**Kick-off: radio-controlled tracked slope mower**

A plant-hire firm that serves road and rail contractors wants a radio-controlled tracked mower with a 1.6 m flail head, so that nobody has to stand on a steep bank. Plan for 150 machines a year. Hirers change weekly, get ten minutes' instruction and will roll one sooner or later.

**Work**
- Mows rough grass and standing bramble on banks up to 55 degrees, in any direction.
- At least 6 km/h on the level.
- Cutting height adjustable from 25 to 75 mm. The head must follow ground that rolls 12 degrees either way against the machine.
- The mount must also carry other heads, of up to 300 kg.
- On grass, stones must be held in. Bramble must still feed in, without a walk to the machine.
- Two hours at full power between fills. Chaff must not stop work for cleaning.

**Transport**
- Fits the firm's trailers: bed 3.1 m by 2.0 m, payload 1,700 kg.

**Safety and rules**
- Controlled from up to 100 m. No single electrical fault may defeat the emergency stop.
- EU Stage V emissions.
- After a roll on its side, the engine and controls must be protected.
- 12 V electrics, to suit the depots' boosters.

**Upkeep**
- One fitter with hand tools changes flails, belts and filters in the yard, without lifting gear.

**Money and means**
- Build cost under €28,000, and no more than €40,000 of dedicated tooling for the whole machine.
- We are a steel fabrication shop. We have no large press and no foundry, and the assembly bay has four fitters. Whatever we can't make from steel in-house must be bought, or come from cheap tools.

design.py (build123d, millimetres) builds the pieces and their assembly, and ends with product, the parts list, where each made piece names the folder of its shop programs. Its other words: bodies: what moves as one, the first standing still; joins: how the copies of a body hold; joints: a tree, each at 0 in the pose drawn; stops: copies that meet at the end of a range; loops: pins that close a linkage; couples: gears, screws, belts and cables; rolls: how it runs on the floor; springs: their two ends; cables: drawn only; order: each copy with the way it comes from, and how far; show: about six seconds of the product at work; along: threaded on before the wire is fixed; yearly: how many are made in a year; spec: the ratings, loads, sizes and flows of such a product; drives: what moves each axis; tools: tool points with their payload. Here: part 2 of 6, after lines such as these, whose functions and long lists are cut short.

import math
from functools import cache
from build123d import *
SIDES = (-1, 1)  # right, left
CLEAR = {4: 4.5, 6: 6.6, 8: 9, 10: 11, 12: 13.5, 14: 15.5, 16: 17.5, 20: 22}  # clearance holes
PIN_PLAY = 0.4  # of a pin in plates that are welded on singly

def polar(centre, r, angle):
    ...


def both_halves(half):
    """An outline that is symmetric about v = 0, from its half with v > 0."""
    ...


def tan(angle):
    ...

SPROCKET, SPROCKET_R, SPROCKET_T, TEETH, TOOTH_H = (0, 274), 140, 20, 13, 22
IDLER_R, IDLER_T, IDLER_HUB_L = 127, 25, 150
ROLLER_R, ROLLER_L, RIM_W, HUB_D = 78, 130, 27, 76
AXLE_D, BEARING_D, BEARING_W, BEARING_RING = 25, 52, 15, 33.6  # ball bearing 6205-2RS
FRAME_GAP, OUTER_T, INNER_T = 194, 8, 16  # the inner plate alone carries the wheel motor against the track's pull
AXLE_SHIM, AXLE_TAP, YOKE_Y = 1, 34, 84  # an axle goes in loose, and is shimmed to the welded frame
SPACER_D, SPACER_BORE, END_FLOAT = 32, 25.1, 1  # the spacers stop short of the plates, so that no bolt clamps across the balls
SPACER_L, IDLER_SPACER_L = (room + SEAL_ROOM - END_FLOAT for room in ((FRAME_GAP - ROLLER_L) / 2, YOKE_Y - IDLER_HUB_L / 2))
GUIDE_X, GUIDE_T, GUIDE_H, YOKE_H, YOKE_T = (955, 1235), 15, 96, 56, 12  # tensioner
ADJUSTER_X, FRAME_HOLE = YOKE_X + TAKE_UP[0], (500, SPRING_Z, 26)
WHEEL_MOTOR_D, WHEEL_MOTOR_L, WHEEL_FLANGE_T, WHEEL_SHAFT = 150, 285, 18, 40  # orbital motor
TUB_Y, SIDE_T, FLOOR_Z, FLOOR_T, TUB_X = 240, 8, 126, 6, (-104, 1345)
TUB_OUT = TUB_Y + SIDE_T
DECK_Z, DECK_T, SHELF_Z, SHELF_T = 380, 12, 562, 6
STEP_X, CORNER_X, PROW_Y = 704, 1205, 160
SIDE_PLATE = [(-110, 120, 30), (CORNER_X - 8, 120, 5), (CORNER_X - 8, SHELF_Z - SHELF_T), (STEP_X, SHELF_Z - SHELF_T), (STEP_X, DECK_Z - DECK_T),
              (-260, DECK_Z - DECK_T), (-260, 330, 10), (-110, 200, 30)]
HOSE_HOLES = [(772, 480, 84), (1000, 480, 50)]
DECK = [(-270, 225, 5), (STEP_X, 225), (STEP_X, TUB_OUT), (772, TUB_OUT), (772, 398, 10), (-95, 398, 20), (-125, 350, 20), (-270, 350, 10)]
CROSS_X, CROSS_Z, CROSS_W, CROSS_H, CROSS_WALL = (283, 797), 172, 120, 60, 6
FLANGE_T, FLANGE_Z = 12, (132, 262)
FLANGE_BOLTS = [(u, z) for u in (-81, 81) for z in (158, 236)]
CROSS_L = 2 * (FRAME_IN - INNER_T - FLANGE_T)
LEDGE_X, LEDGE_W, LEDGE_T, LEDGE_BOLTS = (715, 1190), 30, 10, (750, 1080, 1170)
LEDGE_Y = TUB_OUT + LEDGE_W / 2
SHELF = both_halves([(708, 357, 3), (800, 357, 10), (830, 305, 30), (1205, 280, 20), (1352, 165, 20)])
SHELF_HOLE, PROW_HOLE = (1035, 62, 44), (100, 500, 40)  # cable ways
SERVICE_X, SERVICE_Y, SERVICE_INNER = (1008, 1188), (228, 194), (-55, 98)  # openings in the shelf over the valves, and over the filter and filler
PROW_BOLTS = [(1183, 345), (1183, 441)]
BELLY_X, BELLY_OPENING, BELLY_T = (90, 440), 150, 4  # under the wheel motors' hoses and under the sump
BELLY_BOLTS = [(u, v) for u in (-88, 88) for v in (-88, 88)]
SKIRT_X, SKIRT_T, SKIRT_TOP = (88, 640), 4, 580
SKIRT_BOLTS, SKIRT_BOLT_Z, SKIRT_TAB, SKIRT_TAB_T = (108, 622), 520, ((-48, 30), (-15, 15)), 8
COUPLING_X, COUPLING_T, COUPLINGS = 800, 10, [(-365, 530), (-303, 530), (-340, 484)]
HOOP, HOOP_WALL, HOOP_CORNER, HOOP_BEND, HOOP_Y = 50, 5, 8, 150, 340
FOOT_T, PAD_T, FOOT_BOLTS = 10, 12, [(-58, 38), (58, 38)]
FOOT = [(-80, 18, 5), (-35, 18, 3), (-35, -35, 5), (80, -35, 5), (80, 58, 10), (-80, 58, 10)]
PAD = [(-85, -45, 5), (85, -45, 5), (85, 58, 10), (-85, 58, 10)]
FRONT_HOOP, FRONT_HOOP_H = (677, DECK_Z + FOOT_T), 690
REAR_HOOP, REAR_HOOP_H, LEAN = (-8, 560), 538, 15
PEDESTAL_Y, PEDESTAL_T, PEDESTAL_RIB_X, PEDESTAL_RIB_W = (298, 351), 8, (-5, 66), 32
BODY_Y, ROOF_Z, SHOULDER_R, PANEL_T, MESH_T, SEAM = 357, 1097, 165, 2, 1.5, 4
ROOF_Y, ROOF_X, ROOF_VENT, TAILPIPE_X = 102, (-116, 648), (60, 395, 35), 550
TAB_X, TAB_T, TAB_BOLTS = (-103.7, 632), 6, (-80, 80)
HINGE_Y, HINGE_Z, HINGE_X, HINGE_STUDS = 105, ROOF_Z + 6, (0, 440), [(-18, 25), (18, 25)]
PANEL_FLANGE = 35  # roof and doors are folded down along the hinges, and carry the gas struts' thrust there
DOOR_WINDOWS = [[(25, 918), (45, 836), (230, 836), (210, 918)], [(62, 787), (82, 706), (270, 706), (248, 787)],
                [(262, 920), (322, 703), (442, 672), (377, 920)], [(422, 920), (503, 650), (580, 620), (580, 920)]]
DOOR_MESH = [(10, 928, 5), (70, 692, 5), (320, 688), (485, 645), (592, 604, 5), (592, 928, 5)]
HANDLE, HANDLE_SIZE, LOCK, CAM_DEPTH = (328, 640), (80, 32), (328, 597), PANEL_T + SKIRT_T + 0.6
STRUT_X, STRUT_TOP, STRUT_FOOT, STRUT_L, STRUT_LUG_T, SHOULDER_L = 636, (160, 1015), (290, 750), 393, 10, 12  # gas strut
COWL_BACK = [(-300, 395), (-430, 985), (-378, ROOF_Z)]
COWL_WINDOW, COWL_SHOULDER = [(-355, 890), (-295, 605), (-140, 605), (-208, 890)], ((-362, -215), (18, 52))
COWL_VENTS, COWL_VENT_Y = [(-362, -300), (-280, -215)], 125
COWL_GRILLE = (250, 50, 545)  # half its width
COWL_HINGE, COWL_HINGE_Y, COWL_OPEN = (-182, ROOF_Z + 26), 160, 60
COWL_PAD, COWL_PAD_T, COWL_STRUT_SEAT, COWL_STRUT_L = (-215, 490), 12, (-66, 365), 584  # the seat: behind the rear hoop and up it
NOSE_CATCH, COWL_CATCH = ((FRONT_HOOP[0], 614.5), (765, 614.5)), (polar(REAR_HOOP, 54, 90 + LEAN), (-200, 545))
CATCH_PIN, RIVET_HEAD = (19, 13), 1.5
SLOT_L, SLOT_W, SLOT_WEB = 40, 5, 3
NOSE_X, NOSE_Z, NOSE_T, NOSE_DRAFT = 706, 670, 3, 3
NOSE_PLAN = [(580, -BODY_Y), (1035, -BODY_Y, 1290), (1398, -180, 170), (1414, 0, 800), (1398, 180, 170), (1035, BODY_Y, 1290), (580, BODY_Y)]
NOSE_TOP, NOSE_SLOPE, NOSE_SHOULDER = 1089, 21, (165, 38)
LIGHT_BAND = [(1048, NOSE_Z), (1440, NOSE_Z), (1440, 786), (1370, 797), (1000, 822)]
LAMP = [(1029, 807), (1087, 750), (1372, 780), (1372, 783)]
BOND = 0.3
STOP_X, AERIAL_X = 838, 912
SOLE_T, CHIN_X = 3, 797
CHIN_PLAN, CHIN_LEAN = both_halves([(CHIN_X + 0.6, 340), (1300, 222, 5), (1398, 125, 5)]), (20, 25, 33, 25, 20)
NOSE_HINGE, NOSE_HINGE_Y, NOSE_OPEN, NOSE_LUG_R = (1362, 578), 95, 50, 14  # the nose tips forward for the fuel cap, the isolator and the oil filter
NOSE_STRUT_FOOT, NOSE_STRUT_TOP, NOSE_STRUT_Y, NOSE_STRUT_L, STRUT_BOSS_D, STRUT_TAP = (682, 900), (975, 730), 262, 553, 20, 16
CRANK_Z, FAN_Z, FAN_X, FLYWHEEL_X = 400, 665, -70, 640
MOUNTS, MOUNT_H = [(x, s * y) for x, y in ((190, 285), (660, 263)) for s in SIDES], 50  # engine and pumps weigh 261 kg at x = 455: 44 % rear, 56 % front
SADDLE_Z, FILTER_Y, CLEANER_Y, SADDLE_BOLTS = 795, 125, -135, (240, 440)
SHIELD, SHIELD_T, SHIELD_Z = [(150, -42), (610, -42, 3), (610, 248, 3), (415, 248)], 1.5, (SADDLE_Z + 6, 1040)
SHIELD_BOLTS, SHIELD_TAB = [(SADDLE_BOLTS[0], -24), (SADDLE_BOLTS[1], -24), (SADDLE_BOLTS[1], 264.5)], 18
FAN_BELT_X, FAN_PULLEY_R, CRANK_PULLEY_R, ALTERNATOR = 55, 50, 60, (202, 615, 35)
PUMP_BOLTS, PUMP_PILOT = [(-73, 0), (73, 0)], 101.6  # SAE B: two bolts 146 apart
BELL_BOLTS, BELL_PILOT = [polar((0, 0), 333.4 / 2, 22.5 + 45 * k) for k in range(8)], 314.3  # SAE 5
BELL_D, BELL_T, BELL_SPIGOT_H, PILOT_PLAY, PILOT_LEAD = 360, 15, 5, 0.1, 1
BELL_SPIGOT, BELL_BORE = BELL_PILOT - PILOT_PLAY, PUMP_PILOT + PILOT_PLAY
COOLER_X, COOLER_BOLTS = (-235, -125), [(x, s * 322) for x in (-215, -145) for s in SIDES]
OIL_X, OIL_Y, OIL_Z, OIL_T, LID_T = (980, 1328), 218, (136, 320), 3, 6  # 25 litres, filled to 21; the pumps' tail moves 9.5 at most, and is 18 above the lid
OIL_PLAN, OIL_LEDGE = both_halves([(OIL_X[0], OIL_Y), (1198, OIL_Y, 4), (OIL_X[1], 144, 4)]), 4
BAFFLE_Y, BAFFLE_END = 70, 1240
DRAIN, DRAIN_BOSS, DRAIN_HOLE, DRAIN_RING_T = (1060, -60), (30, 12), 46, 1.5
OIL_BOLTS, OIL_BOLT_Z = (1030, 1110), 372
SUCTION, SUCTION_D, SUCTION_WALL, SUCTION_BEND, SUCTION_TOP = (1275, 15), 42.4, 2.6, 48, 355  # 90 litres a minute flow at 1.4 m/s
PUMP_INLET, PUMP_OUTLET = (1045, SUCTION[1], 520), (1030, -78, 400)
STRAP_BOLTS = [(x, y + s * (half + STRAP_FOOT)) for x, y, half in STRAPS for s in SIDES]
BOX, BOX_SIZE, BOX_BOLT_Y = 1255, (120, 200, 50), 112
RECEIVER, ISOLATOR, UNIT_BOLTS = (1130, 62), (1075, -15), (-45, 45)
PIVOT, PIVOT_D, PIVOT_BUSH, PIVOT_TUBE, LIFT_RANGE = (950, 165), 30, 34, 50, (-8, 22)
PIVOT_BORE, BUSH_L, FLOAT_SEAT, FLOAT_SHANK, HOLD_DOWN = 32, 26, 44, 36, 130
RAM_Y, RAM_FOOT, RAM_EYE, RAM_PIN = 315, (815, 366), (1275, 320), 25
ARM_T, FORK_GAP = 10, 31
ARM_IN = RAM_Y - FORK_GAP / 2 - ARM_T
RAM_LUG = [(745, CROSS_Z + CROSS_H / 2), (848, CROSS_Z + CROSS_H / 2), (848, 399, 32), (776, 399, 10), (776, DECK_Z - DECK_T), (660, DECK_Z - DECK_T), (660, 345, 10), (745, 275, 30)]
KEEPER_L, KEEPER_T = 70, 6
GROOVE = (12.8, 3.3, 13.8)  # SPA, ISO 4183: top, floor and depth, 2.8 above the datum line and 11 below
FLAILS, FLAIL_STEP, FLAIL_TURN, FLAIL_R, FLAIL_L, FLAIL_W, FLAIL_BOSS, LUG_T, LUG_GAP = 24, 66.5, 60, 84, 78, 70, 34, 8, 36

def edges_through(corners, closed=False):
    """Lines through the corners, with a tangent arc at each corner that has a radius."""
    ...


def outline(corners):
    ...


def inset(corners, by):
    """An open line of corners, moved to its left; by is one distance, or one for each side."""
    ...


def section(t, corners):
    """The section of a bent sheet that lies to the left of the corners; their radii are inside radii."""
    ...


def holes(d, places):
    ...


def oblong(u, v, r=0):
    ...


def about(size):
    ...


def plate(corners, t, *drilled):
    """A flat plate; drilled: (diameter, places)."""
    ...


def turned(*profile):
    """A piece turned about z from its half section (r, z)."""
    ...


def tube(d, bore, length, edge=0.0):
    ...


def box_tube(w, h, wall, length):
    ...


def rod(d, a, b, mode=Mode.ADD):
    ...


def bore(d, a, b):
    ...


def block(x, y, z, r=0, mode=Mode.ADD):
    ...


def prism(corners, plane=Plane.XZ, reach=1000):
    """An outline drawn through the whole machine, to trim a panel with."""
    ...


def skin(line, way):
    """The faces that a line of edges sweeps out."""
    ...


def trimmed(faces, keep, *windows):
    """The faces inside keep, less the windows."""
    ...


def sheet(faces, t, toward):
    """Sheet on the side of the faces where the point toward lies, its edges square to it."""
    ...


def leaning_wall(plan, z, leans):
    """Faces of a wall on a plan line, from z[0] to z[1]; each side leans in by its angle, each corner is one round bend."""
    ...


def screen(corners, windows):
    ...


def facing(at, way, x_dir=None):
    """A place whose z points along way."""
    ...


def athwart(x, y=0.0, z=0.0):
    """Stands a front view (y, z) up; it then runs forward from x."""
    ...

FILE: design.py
def make_idler_disc():
    with BuildPart() as disc:
        with BuildSketch():
            Circle(IDLER_R)
            holes(HUB_D + 0.4, [(0, 0)])
            with PolarLocations(80, 6):
                Circle(22, mode=Mode.SUBTRACT)
        extrude(amount=IDLER_T)
    return disc.part


def make_axle(length, tapped=True):
    with BuildPart() as axle:
        Cylinder(AXLE_D / 2, length)
        for s in SIDES if tapped else ():
            bore(16, (0, 0, s * length / 2), (0, 0, s * (length / 2 - AXLE_TAP)))
    return axle.part


def make_roller_axle():
    return make_axle(FRAME_GAP - AXLE_SHIM)


def make_idler_axle():
    return make_axle(2 * (YOKE_Y + YOKE_T) - 1, tapped=False)


def make_axle_shim():
    return tube(24, 17, AXLE_SHIM)


def make_spacer():
    return tube(SPACER_D, SPACER_BORE, SPACER_L, 0.8)


def make_idler_spacer():
    return tube(SPACER_D, SPACER_BORE, IDLER_SPACER_L, 0.8)


# ---------------------------------------------------------------- Chassis


def make_side_plate():
    with BuildPart() as side:
        with BuildSketch():
            add(outline(SIDE_PLATE))
            holes(WHEEL_MOTOR_D + 8, [SPROCKET])
            holes(PIVOT_TUBE + 0.4, [PIVOT])
            holes(CLEAR[10], [*((x, OIL_BOLT_Z) for x in OIL_BOLTS), *PROW_BOLTS])
            for x, z, d in HOSE_HOLES:
                holes(d, [(x, z)])
            with Locations(*((x, CROSS_Z) for x in CROSS_X)):
                RectangleRounded(CROSS_W + 0.4, CROSS_H + 0.4, 2 * CROSS_WALL, mode=Mode.SUBTRACT)
        extrude(amount=SIDE_T)
    return side.part


def make_floor():
    """Belly and rear wall in one."""
    with BuildPart() as floor:
        with BuildSketch(Plane.XZ):
            add(section(FLOOR_T, [(TUB_X[0], DECK_Z - DECK_T - 2), (TUB_X[0], FLOOR_Z, 14), (TUB_X[1], FLOOR_Z)]))
        extrude(amount=TUB_Y, both=True)
        add(prism(both_halves([(-200, TUB_Y), (CORNER_X, TUB_Y), (TUB_X[1], PROW_Y)]), Plane.XY), mode=Mode.INTERSECT)
        with BuildSketch(Plane.XY.offset(FLOOR_Z)):
            for x in BELLY_X:
                with Locations((x, 0)):
                    RectangleRounded(BELLY_OPENING, BELLY_OPENING, 15)
                    with Locations(*BELLY_BOLTS):
                        Circle(3)
            with Locations(DRAIN):
                Circle(DRAIN_HOLE / 2)
        extrude(amount=FLOOR_T, mode=Mode.SUBTRACT)
    return floor.part


def make_belly_cover():
    """Water drains through the hole in its middle."""
    return plate(oblong(about(BELLY_OPENING + 52), about(BELLY_OPENING + 52), 12), BELLY_T, (CLEAR[6], BELLY_BOLTS), (12, [(0, 0)]))


def make_prow():
    with BuildPart() as prow:
        with BuildSketch(Plane.XY.offset(FLOOR_Z + FLOOR_T)):
            add(section(FLOOR_T, both_halves([(CORNER_X - 55, TUB_Y), (CORNER_X, TUB_Y, 14), (TUB_X[1], PROW_Y, 14)])))
        extrude(amount=SHELF_Z - SHELF_T - FLOOR_Z - FLOOR_T)
        bore(PROW_HOLE[2], (TUB_X[1], *PROW_HOLE[:2]), (TUB_X[1] - FLOOR_T, *PROW_HOLE[:2]))
        for x, z in PROW_BOLTS:
            bore(CLEAR[10], (x, -TUB_Y, z), (x, TUB_Y, z))
    return prow.part


GROMMETS = {"Large": (HOSE_HOLES[0][2], SIDE_T), "Side": (HOSE_HOLES[1][2], SIDE_T), "Prow": (PROW_HOLE[2], FLOOR_T), "Shelf": (SHELF_HOLE[2], SHELF_T), "Frame": (FRAME_HOLE[2], INNER_T)}  # hole and wall


def make_grommet(d, t):
    """The wall lies between z = 0 and t."""
    r = d / 2
    return turned((r - 3, -2, 1), (r + 1.5, -2, 1), (r + 1.5, 0), (r, 0), (r, t), (r + 1.5, t), (r + 1.5, t + 2, 1), (r - 3, t + 2, 1))


def make_large_grommet():
    return make_grommet(*GROMMETS["Large"])


def make_side_grommet():
    return make_grommet(*GROMMETS["Side"])


def make_prow_grommet():
    return make_grommet(*GROMMETS["Prow"])


def make_shelf_grommet():
    return make_grommet(*GROMMETS["Shelf"])


def make_frame_grommet():
    return make_grommet(*GROMMETS["Frame"])


def make_deck():
    feet = [(FRONT_HOOP[0] + u, HOOP_Y + v) for u, v in FOOT_BOLTS]
    return plate(DECK, DECK_T, (12, [*feet, *(at for at in MOUNTS if at[1] > 0)]), (10, [at for at in COOLER_BOLTS if at[1] > 0]))


def make_cross_member():
    return box_tube(CROSS_W, CROSS_H, CROSS_WALL, CROSS_L)


def make_cross_flange():
    return plate(oblong(about(204), FLANGE_Z, 12), FLANGE_T, (CLEAR[12], FLANGE_BOLTS))


def make_ram_lug():
    return plate(RAM_LUG, ARM_T, (RAM_PIN + PIN_PLAY, [RAM_FOOT]), (10, [polar(RAM_FOOT, KEEPER_L, 270)]))


def make_pivot_tube():
    """Each end is bored for a bush."""
    length, r, seat, hole = 2 * (ARM_IN - 2.5), PIVOT_TUBE / 2, PIVOT_BUSH / 2, PIVOT_BORE / 2
    half = [(hole, BUSH_L), (seat, BUSH_L), (seat, 0.8), (seat + 0.8, 0), (r, 0)]
    return turned(*half, *((u, length - z) for u, z in reversed(half)))


def make_ledge():
    return plate(oblong(LEDGE_X, about(LEDGE_W)), LEDGE_T, (8, [(x, 0) for x in LEDGE_BOLTS]))


def make_skirt():
    return plate(oblong(SKIRT_X, (DECK_Z, SKIRT_TOP)), SKIRT_T, (CLEAR[8], [(x, SKIRT_BOLT_Z) for x in SKIRT_BOLTS]))


def make_skirt_tab():
    """Welded to the pedestal or to the front hoop; it steadies the skirt's top."""
    return plate(oblong(*SKIRT_TAB), SKIRT_TAB_T, (8, [(0, 0)]))


def make_gusset():
    return plate(oblong((TUB_OUT, HOOP_Y - HOOP / 2 - 14), (DECK_Z, SHELF_Z - SHELF_T - LEDGE_T - 2)), FLOOR_T)


REAR_FRAME = Pos(REAR_HOOP[0], 0, REAR_HOOP[1]) * Rot(0, -LEAN, 0)
FRONT_FRAME = Pos(FRONT_HOOP[0], 0, FRONT_HOOP[1])


def make_pedestal():
    top = [(REAR_FRAME * Pos(u, 0, -FOOT_T - PAD_T)).position for u in (80, -80)]
    return plate([(top[1].X, DECK_Z), (SKIRT_X[0] - 2, DECK_Z), *((p.X, p.Z) for p in top)], PEDESTAL_T)


def pedestal_rib(x):
    """Stands on the deck outside the pedestal, and reaches up to the leaning pad."""
    pad = (REAR_FRAME * Pos(0, 0, -FOOT_T - PAD_T)).position
    y = PEDESTAL_Y[1] + PEDESTAL_T
    return plate(oblong((y, y + PEDESTAL_RIB_W), (DECK_Z, math.floor(pad.Z + (x - pad.X) * tan(LEAN)))), FLOOR_T)


def make_short_pedestal_rib():
    return pedestal_rib(PEDESTAL_RIB_X[0])


def make_long_pedestal_rib():
    return pedestal_rib(PEDESTAL_RIB_X[1])


def make_hoop_pad():
    return plate(PAD, PAD_T, (12, FOOT_BOLTS))


def make_coupling_plate():
    """It bridges the hoses' grommet, and is welded above and below it."""
    bridge = [(-TUB_OUT, 438), (-TUB_OUT - 4, 438), (-TUB_OUT - 4, 522), (-TUB_OUT, 522)]
    return plate([(-TUB_OUT - 24, 450), (-TUB_OUT - 12, 418), (-TUB_OUT, 418), *bridge, (-TUB_OUT, 545), (-282, 545), (-282, 554), (-392, 554, 10), (-392, 500, 20), (-362, 455, 15)], COUPLING_T, (24, COUPLINGS))


CHIN_FOOT = CHIN_PLAN[2][0] - (NOSE_Z - SOLE_T - 1.2 - SHELF_Z) * tan(CHIN_LEAN[2])


def make_shelf():
    with BuildPart() as shelf:
        with BuildSketch():
            add(outline(SHELF))
            holes(CLEAR[8], [(x, s * LEDGE_Y) for x in LEDGE_BOLTS for s in SIDES])
            holes(6, [*STRAP_BOLTS, *((BOX, s * BOX_BOLT_Y) for s in SIDES), *((RECEIVER[0] + u, RECEIVER[1]) for u in UNIT_BOLTS), *((ISOLATOR[0] + u, ISOLATOR[1]) for u in UNIT_BOLTS)])
            holes(SHELF_HOLE[2], [SHELF_HOLE[:2]])
            for s, inner in zip(SIDES, SERVICE_INNER):
                (rear, front), outer = SERVICE_X, [s * y for y in SERVICE_Y]
                add(outline([(rear, inner, 12), (front, inner, 12), (front, outer[1], 12), (rear, outer[0], 12)]), mode=Mode.SUBTRACT)
        extrude(amount=SHELF_T)
    return shelf.part


# ---------------------------------------------------------------- Hoops and panels


def make_hoop(height, catch):
    """catch: how far up each leg the rivet nut for a panel's catch sits."""
    with BuildPart() as hoop:
        with BuildSketch(Plane.XY.shift_origin((0, -HOOP_Y, 0))):
            RectangleRounded(HOOP, HOOP, HOOP_CORNER)
            RectangleRounded(HOOP - 2 * HOOP_WALL, HOOP - 2 * HOOP_WALL, HOOP_CORNER - HOOP_WALL, mode=Mode.SUBTRACT)
        sweep(path=Plane.YZ * Wire(edges_through([(-HOOP_Y, 0), (-HOOP_Y, height, HOOP_BEND), (HOOP_Y, height, HOOP_BEND), (HOOP_Y, 0)])))
        for s in SIDES:
            bore(9, (0, s * HOOP_Y, catch), (0, s * (HOOP_Y + HOOP), catch))
    return hoop.part


def make_front_hoop():
    return make_hoop(FRONT_HOOP_H, math.dist(FRONT_HOOP, NOSE_CATCH[0]))


def make_rear_hoop():
    return make_hoop(REAR_HOOP_H, math.dist(REAR_HOOP, COWL_CATCH[0]))


def make_hoop_foot():
    return plate(FOOT, FOOT_T, (CLEAR[12], FOOT_BOLTS), (10, [(0, 0)]))  # the middle hole drains the tube


def make_roof_tab():
    return plate(oblong(about(40), about(188), 3), TAB_T, (6, [(0, y) for y in TAB_BOLTS]))


def beside_rear_hoop(z, s):
    """The x of a panel's edge at the height z, ahead of the rear hoop (1) or behind it (-1)."""
    return REAR_HOOP[0] - (z - REAR_HOOP[1]) * tan(LEAN) + s * (HOOP / 2 / math.cos(math.radians(LEAN)) + SEAM)


def make_roof():
    with BuildPart() as roof:
        with BuildSketch(Plane.YZ.offset(ROOF_X[0])):
            add(section(PANEL_T, [(ROOF_Y, ROOF_Z - PANEL_FLANGE), (ROOF_Y, ROOF_Z, 2), (-ROOF_Y, ROOF_Z, 2), (-ROOF_Y, ROOF_Z - PANEL_FLANGE)]))
        extrude(amount=ROOF_X[1] - ROOF_X[0])
        with BuildSketch(Plane.XY.offset(ROOF_Z)):
            add(outline(oblong(ROOF_VENT[:2], about(2 * ROOF_VENT[2]), 4)))
            with Locations((TAILPIPE_X, 0)):
                Circle(33)
            with Locations(*((x, y) for x in TAB_X for y in TAB_BOLTS)):
                Circle(CLEAR[6] / 2)
            with Locations(*((x + u, s * (HINGE_Y - v)) for x in HINGE_X for u, v in HINGE_STUDS for s in SIDES)):
                Circle(CLEAR[6] / 2)
        extrude(amount=-PANEL_T, mode=Mode.SUBTRACT)
    return roof.part


def make_roof_screen():
    x0, x1, y = ROOF_VENT
    return screen(oblong((x0 - 14, x1 + 14), about(2 * y + 28), 4), [oblong((x0, x1), about(2 * y))])


def make_exhaust_hood():
    """Keeps the rain out of the tailpipe; z = 0 is the roof."""
    slope = Plane((-45, 0, 72), x_dir=(0, 1, 0), z_dir=(1, 0, -tan(17)))
    with BuildPart() as hood:
        with BuildSketch(slope):
            add(section(PANEL_T, [(36, -90), (36, 0, 3), (-36, 0, 3), (-36, -90)]))
        extrude(amount=118)
        split(bisect_by=Plane.XY)
    return hood.part


def wrap(x, s, low, to_y, inside=0.0):
    """Side, shoulder, top and flange of the body on the side s, as faces from x[0] to x[1], so far inside the skin."""
    line = edges_through([(s * (BODY_Y - inside), low), (s * (BODY_Y - inside), ROOF_Z - inside, SHOULDER_R + PANEL_T - inside),
                          (s * to_y, ROOF_Z - inside, 2 * PANEL_T), (s * to_y, ROOF_Z - PANEL_FLANGE)])
    return skin([Plane.YZ.offset(x[0]) * edge for edge in line], (x[1] - x[0], 0, 0))


MIDDLE = (0, 0, 800)


@cache
def make_right_door():
    front, top = FRONT_HOOP[0] - HOOP / 2 - SEAM, ROOF_Z + 10
    edge = prism([(beside_rear_hoop(588, 1), 588), (92, 588), (100, SHELF_Z), (front, SHELF_Z), (front, top), (beside_rear_hoop(top, 1), top)])
    with BuildPart() as door:
        add(sheet(trimmed(wrap((-200, 700), -1, 500, HINGE_Y + 3), edge), PANEL_T, MIDDLE))
        with BuildSketch(Plane.XZ.offset(BODY_Y)):
            for window in DOOR_WINDOWS:
                add(outline([(*corner, 5) for corner in window]))
            with Locations(HANDLE):
                RectangleRounded(*HANDLE_SIZE, 3)
            with Locations(LOCK):
                Circle(9.6)
        extrude(amount=-PANEL_T, mode=Mode.SUBTRACT)
        for x in HINGE_X:
            for u, v in HINGE_STUDS:
                bore(CLEAR[6], (x + u, -HINGE_Y - v, ROOF_Z), (x + u, -HINGE_Y - v, ROOF_Z - PANEL_T))
    return door.part


def make_left_door():
    with BuildPart() as door:
        add(mirror(make_right_door(), Plane.XZ, mode=Mode.PRIVATE))
    return door.part


def make_door_screen():
    return screen(DOOR_MESH, DOOR_WINDOWS)


SHOULDER_AT = (BODY_Y - SHOULDER_R - PANEL_T, ROOF_Z - SHOULDER_R - PANEL_T)


def make_door_lug():
    """Stands inside the door's shoulder and carries the gas strut; a front view of the left door."""
    (y, z), side, top = STRUT_TOP, BODY_Y - PANEL_T, ROOF_Z - PANEL_T
    with BuildPart() as lug:
        with BuildSketch():
            add(outline([polar(SHOULDER_AT, 200, 55), (y - 15, top + 30), (y - 15, z - 28, 15)]))
            add(outline([(0, SHELF_Z), (side, SHELF_Z), (side, top, SHOULDER_R), (0, top)]), mode=Mode.INTERSECT)
            holes(6, [STRUT_TOP])
        extrude(amount=STRUT_LUG_T)
    return lug.part


def make_strut_lug():
    return plate(oblong((STRUT_FOOT[0] - 15, HOOP_Y + 5), (STRUT_FOOT[1] - 18, STRUT_FOOT[1] + 18), 8), STRUT_LUG_T, (6, [STRUT_FOOT]))


def make_cowl_pad():
    return plate(oblong(about(30), about(20), 4), COWL_PAD_T, (6, [(0, 0)]))


def make_cowl_strut_lug():
    u, v = COWL_STRUT_SEAT
    return plate([(-HOOP / 2, v - 18), (-HOOP / 2, v + 18), (u - 14, v + 12, 10), (u - 14, v - 12, 10)], STRUT_LUG_T, (6, [COWL_STRUT_SEAT]))


COWL_STRUT_FOOT = polar(polar(REAR_HOOP, COWL_STRUT_SEAT[0], LEAN), COWL_STRUT_SEAT[1], 90 + LEAN)
COWL_STRUT_Y = BODY_Y - PANEL_T - COWL_PAD_T - SHOULDER_L / 2
STRUT_SHUT, COWL_STRUT_SHUT, NOSE_STRUT_SHUT = math.dist(STRUT_TOP, STRUT_FOOT), math.dist(COWL_PAD, COWL_STRUT_FOOT), math.dist(NOSE_STRUT_TOP, NOSE_STRUT_FOOT)


def strut_eye(x):
    rod(16, (x, 0, -5), (x, 0, 5))
    bore(8.1, (x, 0, -5), (x, 0, 5))


def make_strut_tube(shut, extended):
    end = round(extended - shut) + 100
    with BuildPart() as body:
        rod(18, (20, 0, 0), (end, 0, 0))
        rod(8, (6, 0, 0), (20, 0, 0))
        bore(15, (35, 0, 0), (57 + extended - shut, 0, 0))
        bore(8.1, (35, 0, 0), (end, 0, 0))
        strut_eye(0)
    return body.part


def make_strut_rod(shut):
    with BuildPart() as piston:
        rod(8, (45, 0, 0), (shut - 6, 0, 0))
        rod(14.9, (45, 0, 0), (57, 0, 0))
        strut_eye(shut)
    return piston.part


def make_shoulder_screw():
    """ISO 7379; its shoulder seats at z = 0."""
    top = SHOULDER_L + 5.5
    with BuildPart() as screw:
        add(turned((0, -11), (3, -11), (3, -2.6), (2.3, -2.6), (2.3, 0), (4, 0), (4, SHOULDER_L), (6.5, SHOULDER_L), (6.5, top), (0, top)))
        with BuildSketch(Plane.XY.offset(top)):
            RegularPolygon(2, 6, major_radius=False)
        extrude(amount=-3.3, mode=Mode.SUBTRACT)
    return screw.part


def make_hinge_leaf(fixed):
    """Half a stainless hinge with two M6 studs; its pin lies along x."""
    s = 1 if fixed else -1
    with BuildPart() as leaf:
        block(about(60), sorted((s * 6, s * 38)), (-6, -2))
        for x in ((-30, -12.2), (12.2, 30)) if fixed else ((-12, 12),):
            rod(11, (x[0], 0, 0), (x[1], 0, 0))
            block(x, sorted((0, s * 6)), (-5, -2))
        rod(5 if fixed else 5.1, (-28, 0, 0), (28, 0, 0), Mode.ADD if fixed else Mode.SUBTRACT)
        for u, v in HINGE_STUDS:
            rod(6, (u, s * v, -6), (u, s * v, -18))
    return leaf.part


def make_handle():
    w, h = HANDLE_SIZE
    with BuildPart() as handle:
        add(plate(oblong(about(w + 10), about(h + 8), 5), 2))
        with BuildSketch():
            RectangleRounded(w, h, 3)
        extrude(amount=-16)
        for s in SIDES:  # barbs that snap behind the door
            add(prism([(s * h / 2, -PANEL_T - 0.1), (s * (h / 2 + 0.5), -PANEL_T - 0.1), (s * h / 2, -8)], Plane.YZ, 15))
        block(about(w - 6), about(h - 6), (-14, 10), 3, Mode.SUBTRACT)
    return handle.part


def make_lock_barrel():
    return turned((6.05, 3), (10, 3), (11.5, 0), (9.5, 0), (9.5, -5.5), (6.05, -5.5))


def make_lock_nut():
    return plate([polar((0, 0), 12.7, 60 * k) for k in range(6)], 3, (19, [(0, 0)]))


def make_lock_plug():
    with BuildPart() as plug:
        add(turned((0, 3.6), (7, 3.6), (7, 3.05), (6, 3.05), (6, -CAM_DEPTH), (0, -CAM_DEPTH)))
        block(about(8), about(8), (-CAM_DEPTH - 3, -CAM_DEPTH))
        block(about(8), about(2), (0, 4), mode=Mode.SUBTRACT)
    return plug.part


def make_lock_cam():
    with BuildPart() as cam:
        add(plate(oblong((-9, 35), about(16), 4), 3))
        block(about(8), about(8), (0, 3), mode=Mode.SUBTRACT)
    return cam.part


def cowl_side_view(back):
    step = REAR_HOOP[1] + 8
    return [(-112, back[0][1]), (-112, step), (beside_rear_hoop(step, -1), step), (beside_rear_hoop(ROOF_Z + 9, -1), ROOF_Z + 9), (back[2][0] + 4.2, ROOF_Z + 9), (*back[1], 60), back[0]]


def shoulder_window(s, x, angles):
    """A wedge about the shoulder's axis."""
    corners = [polar(SHOULDER_AT, r, a) for r, a in ((100, angles[0]), (260, angles[0]), (260, angles[1]), (100, angles[1]))]
    return Solid.extrude(Plane.YZ.offset(x[0]) * outline([(s * y, z) for y, z in corners]), (x[1] - x[0], 0, 0))


def whole_wrap(inside=0.0):
    y, z, r = BODY_Y - inside, ROOF_Z - inside, SHOULDER_R + PANEL_T - inside
    return edges_through([(-y, 300), (-y, z, r), (y, z, r), (y, 300)])


def make_cowl():
    faces = skin([Plane.YZ.offset(-500) * edge for edge in whole_wrap()], (500, 0, 0))
    with BuildPart() as cowl:
        add(sheet(trimmed(faces, prism(cowl_side_view(COWL_BACK)), *(shoulder_window(s, *COWL_SHOULDER) for s in SIDES)), PANEL_T, MIDDLE))
        add(prism([(*corner, 5) for corner in COWL_WINDOW]), mode=Mode.SUBTRACT)
        with BuildSketch(Plane.XY.offset(ROOF_Z)):
            for x in COWL_VENTS:
                add(outline(oblong(x, about(2 * COWL_VENT_Y), 5)))
        extrude(amount=-PANEL_T, mode=Mode.SUBTRACT)
        bore(CLEAR[6], (COWL_CATCH[1][0], -BODY_Y, COWL_CATCH[1][1]), (COWL_CATCH[1][0], BODY_Y, COWL_CATCH[1][1]))
    return cowl.part


BACK_FRAME = facing((COWL_BACK[0][0], 0, COWL_BACK[0][1]), (COWL_BACK[1][1] - COWL_BACK[0][1], 0, COWL_BACK[0][0] - COWL_BACK[1][0]), (0, 1, 0))
GRILLES = [oblong(y, COWL_GRILLE[1:]) for y in ((-COWL_GRILLE[0], -12), (12, COWL_GRILLE[0]))]


def make_cowl_back():
    line = edges_through([COWL_BACK[0], (*COWL_BACK[1], 60), COWL_BACK[2]])
    inner = whole_wrap(PANEL_T)
    room = Solid.extrude(Plane.YZ.offset(-500) * Face(Wire([*inner, Edge.make_line(inner[-1] @ 1, inner[0] @ 0)])), (500, 0, 0))
    with BuildPart() as back:
        add(sheet(trimmed(skin([Plane.XZ.offset(400) * edge for edge in line], (0, 800, 0)), room), PANEL_T, MIDDLE))
        with BuildSketch(Plane(BACK_FRAME)):
            for grille in GRILLES:
                add(outline([(*corner, 8) for corner in grille]))
        extrude(amount=PANEL_T, mode=Mode.SUBTRACT)
    return back.part


def make_back_screen():
    y, low, high = COWL_GRILLE
    return screen(oblong(about(2 * y + 32), (low - 16, high + 16), 5), GRILLES)


def make_cowl_screen():
    return screen([(u + a, v + b, 5) for (u, v), (a, b) in zip(COWL_WINDOW, ((-20, 16), (-13, -16), (20, -16), (13, 16)))], [COWL_WINDOW])


def make_top_screen():
    return screen(oblong(about(2 * COWL_VENT_Y + 32), (COWL_VENTS[0][0] - 10, COWL_VENTS[1][1] + 16), 5), [oblong(about(2 * COWL_VENT_Y), x) for x in COWL_VENTS])


def make_shoulder_screen():
    """Rolled to the inside of the cowl's shoulder, about x, from the z axis toward -y."""
    (x0, x1), (a0, a1) = COWL_SHOULDER
    half, length, r = (a1 - a0) / 2, x1 - x0, SHOULDER_R
    with BuildPart() as mesh:
        with BuildSketch(Plane.XZ):
            add(outline(oblong(about(length + 28), (r - MESH_T, r))))
        revolve(axis=Axis.X, revolution_arc=2 * half + 12)
        step = (length + SLOT_WEB) / 4
        rows = [Rot(6 + 2 * half * (k + 0.5) / 12, 0, 0) * Pos((j - 1.5) * step, 0, r) for k in range(12) for j in range(4)]
        with Locations(*rows):
            Box(step - SLOT_WEB, SLOT_W, 8, mode=Mode.SUBTRACT)
    return mesh.part


def make_hinge_lug(rise=14):
    """Its pin is the origin, rise above the sheet that it is welded to."""
    return plate([(7, -rise), (46, -rise), (46, 5 - rise), (4, 13, 10), (-12, 11, 9), (-12, -11, 9), (4, -11)], LUG_T, (10 + PIN_PLAY, [(0, 0)]))


def make_cowl_lug():
    return make_hinge_lug(COWL_HINGE[1] - ROOF_Z)


def make_hoop_lug():
    seat = [(REAR_FRAME * Pos(u, 0, REAR_HOOP_H + HOOP / 2)).position for u in (-15, 15)]
    x, z = COWL_HINGE
    return plate([*((p.X, p.Z) for p in seat), (seat[1].X - 2, seat[1].Z + 8), (x + 4, z + 13, 10), (x - 12, z + 11, 9), (x - 12, z - 11, 9), (x + 4, z - 12)], LUG_T, (10 + PIN_PLAY, [COWL_HINGE]))


def make_catch_base():
    """Bracket of a rubber draw catch; the origin is its bolt, and x points at the keep."""
    x, z = CATCH_PIN
    with BuildPart() as base:
        block((-10, 24), about(26), (0, 3))
        for s in SIDES:
            block((x - 5, x + 5), sorted((s * 7, s * 11)), (2, z + 6), 1.5)
        rod(5, (x, -8, z), (x, 8, z))
        bore(CLEAR[6], (0, 0, 0), (0, 0, 3))
    return base.part


def make_catch(ends):
    """The rubber link; it is stretched, and its T-head is laid behind the keep's fork."""
    (x, z), head = CATCH_PIN, math.dist(*ends) - 13.5
    with BuildPart() as link:
        rod(16, (x, -6.8, z), (x, 6.8, z))
        rod(13, (x, 0, z), (head, 0, z))
        block((head, head + 8), about(26), (z - 6.5, z + 6.5), 2)
        bore(5.1, (x, -7, z), (x, 7, z))
    return link.part


def make_catch_keep():
    """The origin is its bolt, on the panel."""
    middle = HOOP_Y + HOOP / 2 + RIVET_HEAD + CATCH_PIN[1] - BODY_Y
    with BuildPart() as keep:
        add(Pos(-8, 0, 0) * tube(44, 0, 3))
        block((-28, -13), about(24), (1, middle + 4), 2)
        block((-28, -13), about(13.4), (middle - 7, middle + 4), mode=Mode.SUBTRACT)
        bore(CLEAR[6], (0, 0, 0), (0, 0, 3))
    return keep.part


# ---------------------------------------------------------------- Nose

NOSE_UP = Vector(math.sin(math.radians(NOSE_SLOPE)), 0, math.cos(math.radians(NOSE_SLOPE)))


def on_nose(x):
    return facing((x, 0, NOSE_TOP - (x - NOSE_X) * tan(NOSE_SLOPE)), NOSE_UP, (0, 1, 0))


@cache
def nose_body(wall=0.0, below=0.0):
    """A drafted wall on the plan line, a sloping top, and a shoulder between them whose radius shrinks toward the front."""
    plan, ribs = edges_through(NOSE_PLAN), []
    stations = [(edge, (k + 0.5) / count) for edge in plan if edge.length > 30 for count in [max(round(edge.length / 45), 6 * (edge.length < 200))] for k in range(count)]
    for edge, place in [(plan[0], 0), *stations, (plan[-1], 1)]:
        foot, way = edge @ place + Vector(0, 0, NOSE_Z), edge % place
        flat = Vector(way.Y, -way.X, 0)
        out, up = (flat + Vector(0, 0, tan(NOSE_DRAFT))).normalized(), (Vector(0, 0, 1) - flat * tan(NOSE_DRAFT)).normalized()
        ahead = (foot.X - NOSE_X) / (NOSE_PLAN[3][0] - NOSE_X)
        r = NOSE_SHOULDER[0] + (NOSE_SHOULDER[1] - NOSE_SHOULDER[0]) * math.copysign(abs(ahead) ** 1.6, ahead)
        centre = foot - out * r
        centre += up * (((on_nose(NOSE_X).position - centre).dot(NOSE_UP) - r) / up.dot(NOSE_UP))
        turn = math.acos(out.dot(NOSE_UP))
        arc = [centre + (out * math.sin(turn * (1 - k / 8)) + NOSE_UP * math.sin(turn * k / 8)) * ((r - wall) / math.sin(turn)) for k in range(9)]
        ribs.append([arc[0] - up * ((arc[0].Z - NOSE_Z + below) / up.Z), *arc])
    steps = [0.0]
    for a, b in zip(ribs, ribs[1:]):
        steps.append(steps[-1] + (b[0] - a[0]).length)
    rings = [Wire([Edge.make_spline(list(ring), parameters=steps), Edge.make_line(ring[-1], ring[0])]) for ring in zip(*ribs)]
    return Solid(Shell([Face(rings[0]), *Shell.make_loft(rings[:2], ruled=True).faces(), *Shell.make_loft(rings[1:]).faces(), Face(rings[-1])]))


def lamp_place(s):
    """Where a lamp's lead comes out through the nose's wall, z outward."""
    plan, z = edges_through(NOSE_PLAN)[1], 780
    foot, way = plan @ 0.62, plan % 0.62
    return facing((foot.X, -s * foot.Y, z), (way.Y, s * way.X, 0)) * Pos(0, 0, (NOSE_Z - z) * tan(NOSE_DRAFT))

def nose_holes():
    return [(on_nose(STOP_X), 22.3), (on_nose(AERIAL_X), 16.5), *((lamp_place(s), 8) for s in SIDES)]


def make_nose():
    """Formed in ASA, since no die for a steel skin pays at this number"""
    with BuildPart() as nose:
        add(nose_body(0, -BOND))
        split(bisect_by=Plane.YZ.offset(NOSE_X))
        add(nose_body(NOSE_T, 5), mode=Mode.SUBTRACT)
        for place, d in nose_holes():
            with Locations(place):
                Cylinder(d / 2, 30, mode=Mode.SUBTRACT)
    return nose.part


def nose_lining(inside, height):
    """Developable faces that follow the nose's wall, so far inside it."""
    return leaning_wall([(u, v, *(r - inside for r in radius)) for u, v, *radius in inset(NOSE_PLAN, inside)], (NOSE_Z, NOSE_Z + height), [NOSE_DRAFT] * 6)


BAND_OUT = 0.9 + PANEL_T  # its outer face, from the nose's plan line


def make_light_band():
    with BuildPart() as band:
        add(sheet(trimmed(nose_lining(-BAND_OUT, 160), prism(LIGHT_BAND)), PANEL_T, MIDDLE))
        with Locations(*map(lamp_place, SIDES)):
            Cylinder(4, 30, mode=Mode.SUBTRACT)
    return band.part


def make_lamp(s):
    with BuildPart() as lamp:
        add(sheet([face for face in trimmed(nose_lining(-BAND_OUT - 2.55, 160), prism(LAMP)) if face.center().Y * s > 0], 2.5, MIDDLE))
    return lamp.part


def make_nose_rim():
    with BuildPart() as rim:
        add(sheet(trimmed(nose_lining(NOSE_T + BOND, 40), prism(oblong((NOSE_X + 4, 1500), (NOSE_Z + 0.1, NOSE_Z + 35)))), PANEL_T, MIDDLE))
    return rim.part


def make_nose_sole():
    inner = [(NOSE_X, -318), (CHIN_X, -318, 20), (1290, -203, 20), (1378, -116, 20)]
    return plate([(NOSE_X, -BODY_Y), *NOSE_PLAN[1:-1], (NOSE_X, BODY_Y), *reversed([*inner, *((u, -v, *r) for u, v, *r in reversed(inner))])], SOLE_T)


def make_chin():
    top = NOSE_Z - SOLE_T - 1.2
    faces = leaning_wall([(740, -353.5), *CHIN_PLAN[1:-1], (740, 353.5)], (top, SHELF_Z - 18), CHIN_LEAN)
    with BuildPart() as chin:
        add(sheet(trimmed(faces, prism(oblong((CHIN_PLAN[0][0], 1500), (SHELF_Z, NOSE_Z)))), PANEL_T, (1000, 0, 700)))
    return chin.part


def before_chin(z, gap=0):
    """A point of the chin's front face at the height z, or so far ahead of it."""
    return CHIN_FOOT + (z - SHELF_Z) * tan(CHIN_LEAN[2]) + gap, z


def make_shelf_lug():
    """The fixed half of the nose's hinge, welded over the shelf's front edge."""
    (x, z), r, edge, low = NOSE_HINGE, NOSE_LUG_R, SHELF[4][0], SHELF_Z - SHELF_T
    return plate([before_chin(SHELF_Z, 4), (edge, SHELF_Z), (edge, low), (x + r, low, 8), (x + r, z + r, r - 1), (*before_chin(z + r, 4), 10)], LUG_T, (10 + PIN_PLAY, [NOSE_HINGE]))


def make_nose_lug():
    (x, z), r = NOSE_HINGE, NOSE_LUG_R
    return plate([before_chin(z - 4), (x - 8, z - r, 8), (x + r, z - r, r - 1), (x + r, z + 2 * r, 10), before_chin(z + 3 * r)], LUG_T, (10 + PIN_PLAY, [NOSE_HINGE]))


def make_nose_strut_lug():
    """It leans back from the nose's sole, so that the strut clears the chin when open."""
    x, z = NOSE_STRUT_TOP
    return plate([(x + 33, NOSE_Z), (x + 75, NOSE_Z), (x + 2, z + 24, 12), (x - 24, z + 2, 12)], STRUT_LUG_T, (6, [NOSE_STRUT_TOP]))


STRUT_BOSS_L = HOOP_Y - HOOP / 2 - NOSE_STRUT_Y - SHOULDER_L / 2


def make_strut_boss():
    with BuildPart() as boss:
        add(tube(STRUT_BOSS_D, 0, STRUT_BOSS_L))
        bore(6, (0, 0, 0), (0, 0, STRUT_TAP))
    return boss.part


CHEEK_Z = (NOSE_Z - SOLE_T + SHELF_Z) / 2


def make_nose_cheek():
    height = NOSE_Z - SOLE_T - SHELF_Z
    with BuildPart() as cheek:
        with BuildSketch():
            add(section(PANEL_T, [(NOSE_X, -BODY_Y), (CHIN_X, -BODY_Y, 2), (CHIN_X, -296)]))
        extrude(amount=height / 2, both=True)
        bore(CLEAR[6], (NOSE_CATCH[1][0], -BODY_Y, 0), (NOSE_CATCH[1][0], 0, 0))
    return cheek.part


def make_stop_body():
    with BuildPart() as body:
        add(turned((0, -13), (11, -13), (11, 0), (14.75, 0), (14.75, 10), (13.5, 11), (9.1, 11), (9.1, 4), (0, 4)))
    return body.part


def make_stop_head():
    return turned((0, 4), (9, 4), (9, 20), (20, 20, 1.5), (20, 39, 9), (0, 39))


def make_stop_contacts():
    """The fixing ring, and two NC contact blocks under it."""
    with BuildPart() as contacts:
        block(about(30), about(38), (-47, -NOSE_T - 6), 1)
        rod(29, (0, 0, -NOSE_T), (0, 0, -NOSE_T - 7))
        bore(22, (0, 0, 0), (0, 0, -13))
    return contacts.part


def make_aerial():
    return turned((0, -16), (8, -16), (8, 0), (27, 0), (27, 24, 19), (0, 24))


def make_aerial_nut():
    return plate([polar((0, 0), 12.7, 60 * k) for k in range(6)], 5, (16, [(0, 0)]))


# ---------------------------------------------------------------- Power pack: bought units, drawn by their outsides

FOOT_Z = DECK_Z + MOUNT_H


def make_engine():
    """Three-cylinder diesel about its crank axis, fan end to the rear."""
    fan, foot, saddle, alternator = FAN_Z - CRANK_Z, FOOT_Z - CRANK_Z, SADDLE_Z - CRANK_Z, (ALTERNATOR[0], ALTERNATOR[1] - CRANK_Z)
    with BuildPart() as engine:
        block((110, 545), about(250), (-70, 232), 14)  # crankcase and block
        block((130, 520), about(230), (-185, -50), 18)  # sump
        block((120, 520), about(214), (215, 320), 8)  # cylinder head
        block((135, 505), about(150), (290, 376), 20)  # rocker cover
        block((80, 125), (-170, 140), (-60, 200), 16)  # timing case
        for x in (185, 320, 455):
            rod(128, (x, 0, 60), (x, 0, 228))
            block((x - 8, x + 8), about(270), (-60, 200), 4)
            rod(42, (x, -140, 270), (x, 135, 270))
            rod(22, (x, -45, 360), (x, -45, 384))  # injector
        rod(62, (150, -142, 270), (490, -142, 270))  # inlet manifold
        rod(56, (150, 138, 270), (490, 138, 270))  # exhaust manifold
        rod(356, (540, 0, 0), (FLYWHEEL_X, 0, 0))  # flywheel housing
        rod(84, (75, 0, fan), (130, 0, fan))  # water pump
        rod(92, (345, 168, 110), (545, 168, 110))  # starter
        rod(124, (84, *alternator), (220, *alternator))
        block((95, 125), (100, 170), (150, 215))
        rod(82, (330, -120, 70), (330, -225, 70))  # oil filter
        rod(96, (120, -160, 140), (250, -160, 140))  # injection pump
        rod(78, (430, -190, 130), (430, -190, 262))  # fuel filter
        block((260, 380), (-170, -120), (130, 225), 6)  # engine controller
        for x, y in MOUNTS[:2]:
            block((x - 36, x + 36), sorted((y * 0.4, y * 1.12)), (foot, foot + 12))
            block((x - 6, x + 6), sorted((y * 0.4, y * 0.85)), (foot + 10, foot + 50))
        for s, (x, y) in zip(SIDES, MOUNTS[2:]):  # the front feet reach forward from the flywheel housing
            add(Pos(0, 0, foot) * plate([(560, s * 150), (634, s * 150), (634, s * 195), (x + 36, y - s * 35), (x + 36, y + s * 35), (x - 36, y + s * 35), (560, s * 230)], 12))
            block((612, 624), sorted((s * 140, y + s * 22)), (foot + 10, foot + 50))
        for x, y in MOUNTS:
            bore(CLEAR[12], (x, y, foot), (x, y, foot + 12))
        for x in SADDLE_BOLTS:
            block((x - 20, x + 20), (-250, 282), (saddle - 14, saddle))
            block((x - 6, x + 6), about(200), (310, saddle - 10))
            for y in (FILTER_Y + 100, CLEANER_Y - 95):
                bore(10, (x, y, saddle), (x, y, saddle - 14))
        for x, y in SHIELD_BOLTS:
            bore(8, (x, y, saddle), (x, y, saddle - 14))
        bore(BELL_PILOT, (560, 0, 0), (FLYWHEEL_X, 0, 0))
        bore(50.1, (80, 0, 0), (560, 0, 0))
        bore(20.1, (75, 0, fan), (115, 0, fan))
        bore(17.1, (84, *alternator), (125, *alternator))
        for y, z in BELL_BOLTS:
            bore(10, (FLYWHEEL_X, y, z), (FLYWHEEL_X - 22, y, z))
    return engine.part


def belt_groove(r, z):
    top, floor, deep = GROOVE
    return [(r, z - top / 2), (r - deep, z - floor / 2), (r - deep, z + floor / 2), (r, z + top / 2)]


def spline(play):
    """SAE B: 13 teeth, 16/32 pitch."""
    return outline([polar((0, 0), r + play, 360 * k / 13 + a) for k in range(13) for r, a in ((9.3, -9), (11.1, -4), (11.1, 4), (9.3, 9))])


def make_crankshaft():
    """With its pulley, flywheel and the flexible coupling that takes the pump's splined shaft."""
    r, z = CRANK_PULLEY_R, FAN_BELT_X
    with BuildPart() as crank:
        add(turned((0, z - 12), (r, z - 12), *belt_groove(r, z), (r, z + 12), (35, z + 12), (35, 79.9), (25, 79.9), (25, 560.1), (140, 560.1), (140, 602), (100, 602), (100, 618), (32, 618), (32, 636), (0, 636)))
        extrude(Pos(0, 0, PUMP_X - 45) * spline(0.04), amount=30, mode=Mode.SUBTRACT)
    return crank.part


def make_fan():
    """Fan on the water pump's spindle. Oil that comes in by the rotary union on its hub turns the blades over, and it blows the screens clean."""
    r, z = FAN_PULLEY_R, FAN_BELT_X
    with BuildPart() as fan:
        add(turned((0, FAN_X - 46), (13, FAN_X - 46), (13, FAN_X - 24), (66, FAN_X - 24), (66, FAN_X + 24), (24, FAN_X + 24), (24, z - 12), (r, z - 12), *belt_groove(r, z), (r, z + 12),
                   (20, z + 12), (20, 74.9), (10, 74.9), (10, 115), (0, 115)))
        blade = plate([(72, -24), (205, -42, 14), (205, 42, 14), (72, 24)], 4)
        with Locations((0, 0, FAN_X)):
            with PolarLocations(0, 7):
                add(Rot(30, 0, 0) * blade)
                add(Pos(58, 0, 0) * Rot(0, 90, 0) * tube(30, 0, 20))  # each blade's swivel
    return fan.part


def make_alternator_pulley():
    r, z = ALTERNATOR[2], FAN_BELT_X
    return turned((0, z - 12), (r, z - 12), *belt_groove(r, z), (r, z + 12), (15, z + 12), (15, 83.9), (8.5, 83.9), (8.5, 125), (0, 125))


FAN_WHEELS = [(0, CRANK_Z, CRANK_PULLEY_R), (0, FAN_Z, FAN_PULLEY_R), ALTERNATOR]


def make_mount():
    return turned((0, -DECK_T - 8), (6, -DECK_T - 8), (6, 0), (37.5, 0), (37.5, 3), (34, MOUNT_H / 2), (37.5, MOUNT_H - 3), (37.5, MOUNT_H), (6, MOUNT_H), (6, MOUNT_H + 30), (0, MOUNT_H + 30))


BELL_VENTS = [(0, s * HOLD_DOWN) for s in SIDES]  # they vent and drain the flywheel housing, and hold the plate down on the mill


def make_bell_plate():
    """Its spigot (SAE 5) and its bore (SAE B) put the pumps in line with the crankshaft, and the bolts only clamp."""
    spigot, hole, rim, nose, lead = BELL_SPIGOT / 2, BELL_BORE / 2, BELL_D / 2, -BELL_SPIGOT_H, PILOT_LEAD
    with BuildPart() as bell:
        add(turned((hole, nose), (spigot - lead, nose), (spigot, nose + lead), (spigot, 0), (rim, 0), (rim, BELL_T), (hole + lead, BELL_T), (hole, BELL_T - lead)))
        with BuildSketch(Plane.XY.offset(BELL_T)):
            with Locations(*BELL_BOLTS):
                Circle(CLEAR[10] / 2)
            with Locations(*PUMP_BOLTS):
                Circle(12 / 2)
            with Locations(*BELL_VENTS):
                Circle(CLEAR[6] / 2)
        extrude(amount=nose - BELL_T, mode=Mode.SUBTRACT)
    return bell.part


PUMP_X = FLYWHEEL_X + BELL_T


def make_pumps():
    """Tandem piston pump for the tracks, then the gear pumps for the rotor and the rams; x = 0 is its flange."""
    with BuildPart() as pumps:
        rod(PUMP_PILOT, (-9, 0, 0), (0, 0, 0))
        add(athwart(0) * plate(both_halves([(-98, 12, 10), (-30, 64, 40), (30, 64, 40), (98, 12, 10)]), 14, (CLEAR[12], PUMP_BOLTS)))
        rod(108, (10, 0, 0), (60, 0, 0))
        for x in (55, 195):
            block((x, x + 122), about(120), about(150), 14)
            rod(42, (x + 55, -95, 92), (x + 55, 95, 92))  # its two proportional coils
            block((x + 25, x + 85), about(90), (70, 112), 5)
        block((170, 202), about(150), about(130), 6)  # port block
        block((312, 435), about(116), about(112), 16)
        block((430, 515), about(88), about(96), 14)
        x, y, z = Vector(PUMP_INLET) - (PUMP_X, 0, CRANK_Z)
        block((x - 58, x - 12), (y - 23, y + 23), (50, z + 23), 10)  # flanged inlet elbow
        rod(SUCTION_D, (x - 20, y, z), (x, y, z))
        x, y, z = Vector(PUMP_OUTLET) - (PUMP_X, 0, CRANK_Z)
        block((x - 14, x + 14), (y - 14, -56), (z - 40, z - 10), 4)  # the rotor pump's outlet elbow
        rod(26, (x, y, z - 12), (x, y, z))
        bore(30.1, (-9, 0, 0), (480, 0, 0))
    return pumps.part


def make_pump_shaft():
    with BuildPart() as shaft:
        add(turned((0, -12), (15, -12), (15, 480), (0, 480)))
        extrude(Pos(0, 0, -45) * spline(0), amount=33)
    return shaft.part


def canister(d, x, bolt_y):
    """A filter's can along x on two feet; z = 0 is the engine's saddle."""
    with BuildPart() as can:
        add(Pos(0, 0, d / 2 + 8) * Rot(0, 90, 0) * turned((0, x[0]), (d / 2, x[0], 18), (d / 2, x[1], 18), (0, x[1])))
        for u in SADDLE_BOLTS:
            rod(d + 6, (u - 12, 0, d / 2 + 8), (u + 12, 0, d / 2 + 8))
            block((u - 15, u + 15), sorted((-0.3 * bolt_y, 1.15 * bolt_y)), (0, 6))
            block((u - 12, u + 12), about(50), (5, 20))
            bore(CLEAR[10], (u, bolt_y, 0), (u, bolt_y, 6))
    return can.part


def make_exhaust_filter():
    with BuildPart() as can:
        add(canister(164, (150, 585), 100))
        add(Solid.sweep(Face(Wire.make_circle(25, Plane((TAILPIPE_X, 0, 90), z_dir=(0, -1, 0)))),
                        Plane.YZ.offset(TAILPIPE_X) * Wire(edges_through([(0, 90), (-FILTER_Y, 90, 45), (-FILTER_Y, ROOF_Z - SADDLE_Z + 12)]))))
        bore(46, (TAILPIPE_X, -FILTER_Y, 150), (TAILPIPE_X, -FILTER_Y, 400))
    return can.part


def make_air_cleaner():
    return canister(150, (130, 490), -95)


def make_heat_shield():
    """Stands between the exhaust filter and the air cleaner, the fuel tank and the door's strut; the fan's air passes through it."""
    with BuildPart() as shield:
        with BuildSketch(Plane.XY.offset(SHIELD_Z[0])):
            add(section(SHIELD_T, SHIELD))
        extrude(amount=SHIELD_Z[1] - SHIELD_Z[0])
        for x, y in SHIELD_BOLTS:
            with BuildSketch(Plane.YZ.offset(x)):
                add(section(SHIELD_T, [(y - SHIELD_TAB, SHIELD_Z[0]), (y - SHIELD_TAB, SADDLE_Z, SHIELD_T), (y + 14, SADDLE_Z)]))
            extrude(amount=15, both=True)
            bore(CLEAR[8], (x, y, SADDLE_Z), (x, y, SADDLE_Z + SHIELD_T))
    return shield.part


def make_cooler():
    """Radiator and oil cooler side by side, with header tanks, feet and fan shroud."""
    x0, x1 = COOLER_X
    with BuildPart() as cooler:
        block((x0 + 10, x1), about(560), (DECK_Z + 50, 900))
        for z in ((DECK_Z + 4, DECK_Z + 60), (890, 945)):
            block(COOLER_X, about(580), z, 8)
        with Locations(*((x0 + 10, 24 * k, FAN_Z) for k in range(-11, 12))):
            Box(12, 14, 440, mode=Mode.SUBTRACT)
        rod(50, ((x0 + x1) / 2, 120, 940), ((x0 + x1) / 2, 120, 972))
        block((x1 - 1, FAN_X - 20), about(480), (FAN_Z - 232, FAN_Z + 232))
        rod(460, (FAN_X - 21, 0, FAN_Z), (FAN_X + 15, 0, FAN_Z))
        bore(452, (x1, 0, FAN_Z), (0, 0, FAN_Z))
        bore(12, (FAN_X - 36, -200, FAN_Z), (FAN_X - 36, -250, FAN_Z))  # for the hose to the fan's hub
        for s in SIDES:
            block(COOLER_X, sorted((s * 260, s * 340)), (DECK_Z, DECK_Z + 6))
        for x, y in COOLER_BOLTS:
            bore(CLEAR[10], (x, y, DECK_Z), (x, y, DECK_Z + 6))
    return cooler.part


OIL_RIM = [corner[:2] for corner in inset(OIL_PLAN, -OIL_LEDGE)]  # floor and lid stand out from the wall, for a fillet weld


def make_oil_trough():
    """The tank's floor and back."""
    with BuildPart() as trough:
        with BuildSketch(Plane.XZ):
            add(section(OIL_T, [(OIL_X[0], OIL_Z[1]), (OIL_X[0], OIL_Z[0], 4), (OIL_X[1] + OIL_LEDGE, OIL_Z[0])]))
        extrude(amount=OIL_Y + OIL_LEDGE, both=True)
        add(prism(OIL_RIM, Plane.XY), mode=Mode.INTERSECT)
        bore(DRAIN_BOSS[0] + 0.4, (*DRAIN, OIL_Z[0]), (*DRAIN, OIL_Z[0] + OIL_T))
    return trough.part


def in_trough(front):
    """The side view of what stands in the trough."""
    back, low = OIL_X[0] + OIL_T, OIL_Z[0] + OIL_T
    return [(back, OIL_Z[1]), (back, low, 4), (front, low), (front, OIL_Z[1])]


def make_oil_tank_wall():
    """Sides and front in one; it follows the prow."""
    with BuildPart() as wall:
        with BuildSketch(Plane.XY.offset(OIL_Z[0])):
            add(section(OIL_T, OIL_PLAN))
        extrude(amount=OIL_Z[1] - OIL_Z[0])
        add(prism(in_trough(OIL_X[1] + 10)), mode=Mode.INTERSECT)
    return wall.part


def make_oil_baffle():
    """Stands between return and suction: the oil goes forward round its end, and air passes through its hole."""
    return plate(in_trough(BAFFLE_END), OIL_T, (16, [(OIL_X[0] + 30, OIL_Z[1] - 14)]))


def make_drain_boss():
    return tube(DRAIN_BOSS[0], 16, DRAIN_BOSS[1])


def make_screw_plug():
    """DIN 908, M16 x 1.5."""
    with BuildPart() as plug:
        add(turned((0, -12), (8, -12), (8, 0), (10.5, 0), (10.5, 3), (0, 3)))
        with BuildSketch(Plane.XY.offset(3)):
            RegularPolygon(4, 6, major_radius=False)
        extrude(amount=-7.5, mode=Mode.SUBTRACT)
    return plug.part


def make_drain_ring():
    return tube(20, 16.2, DRAIN_RING_T)


LID_Z = OIL_Z[1] + LID_T
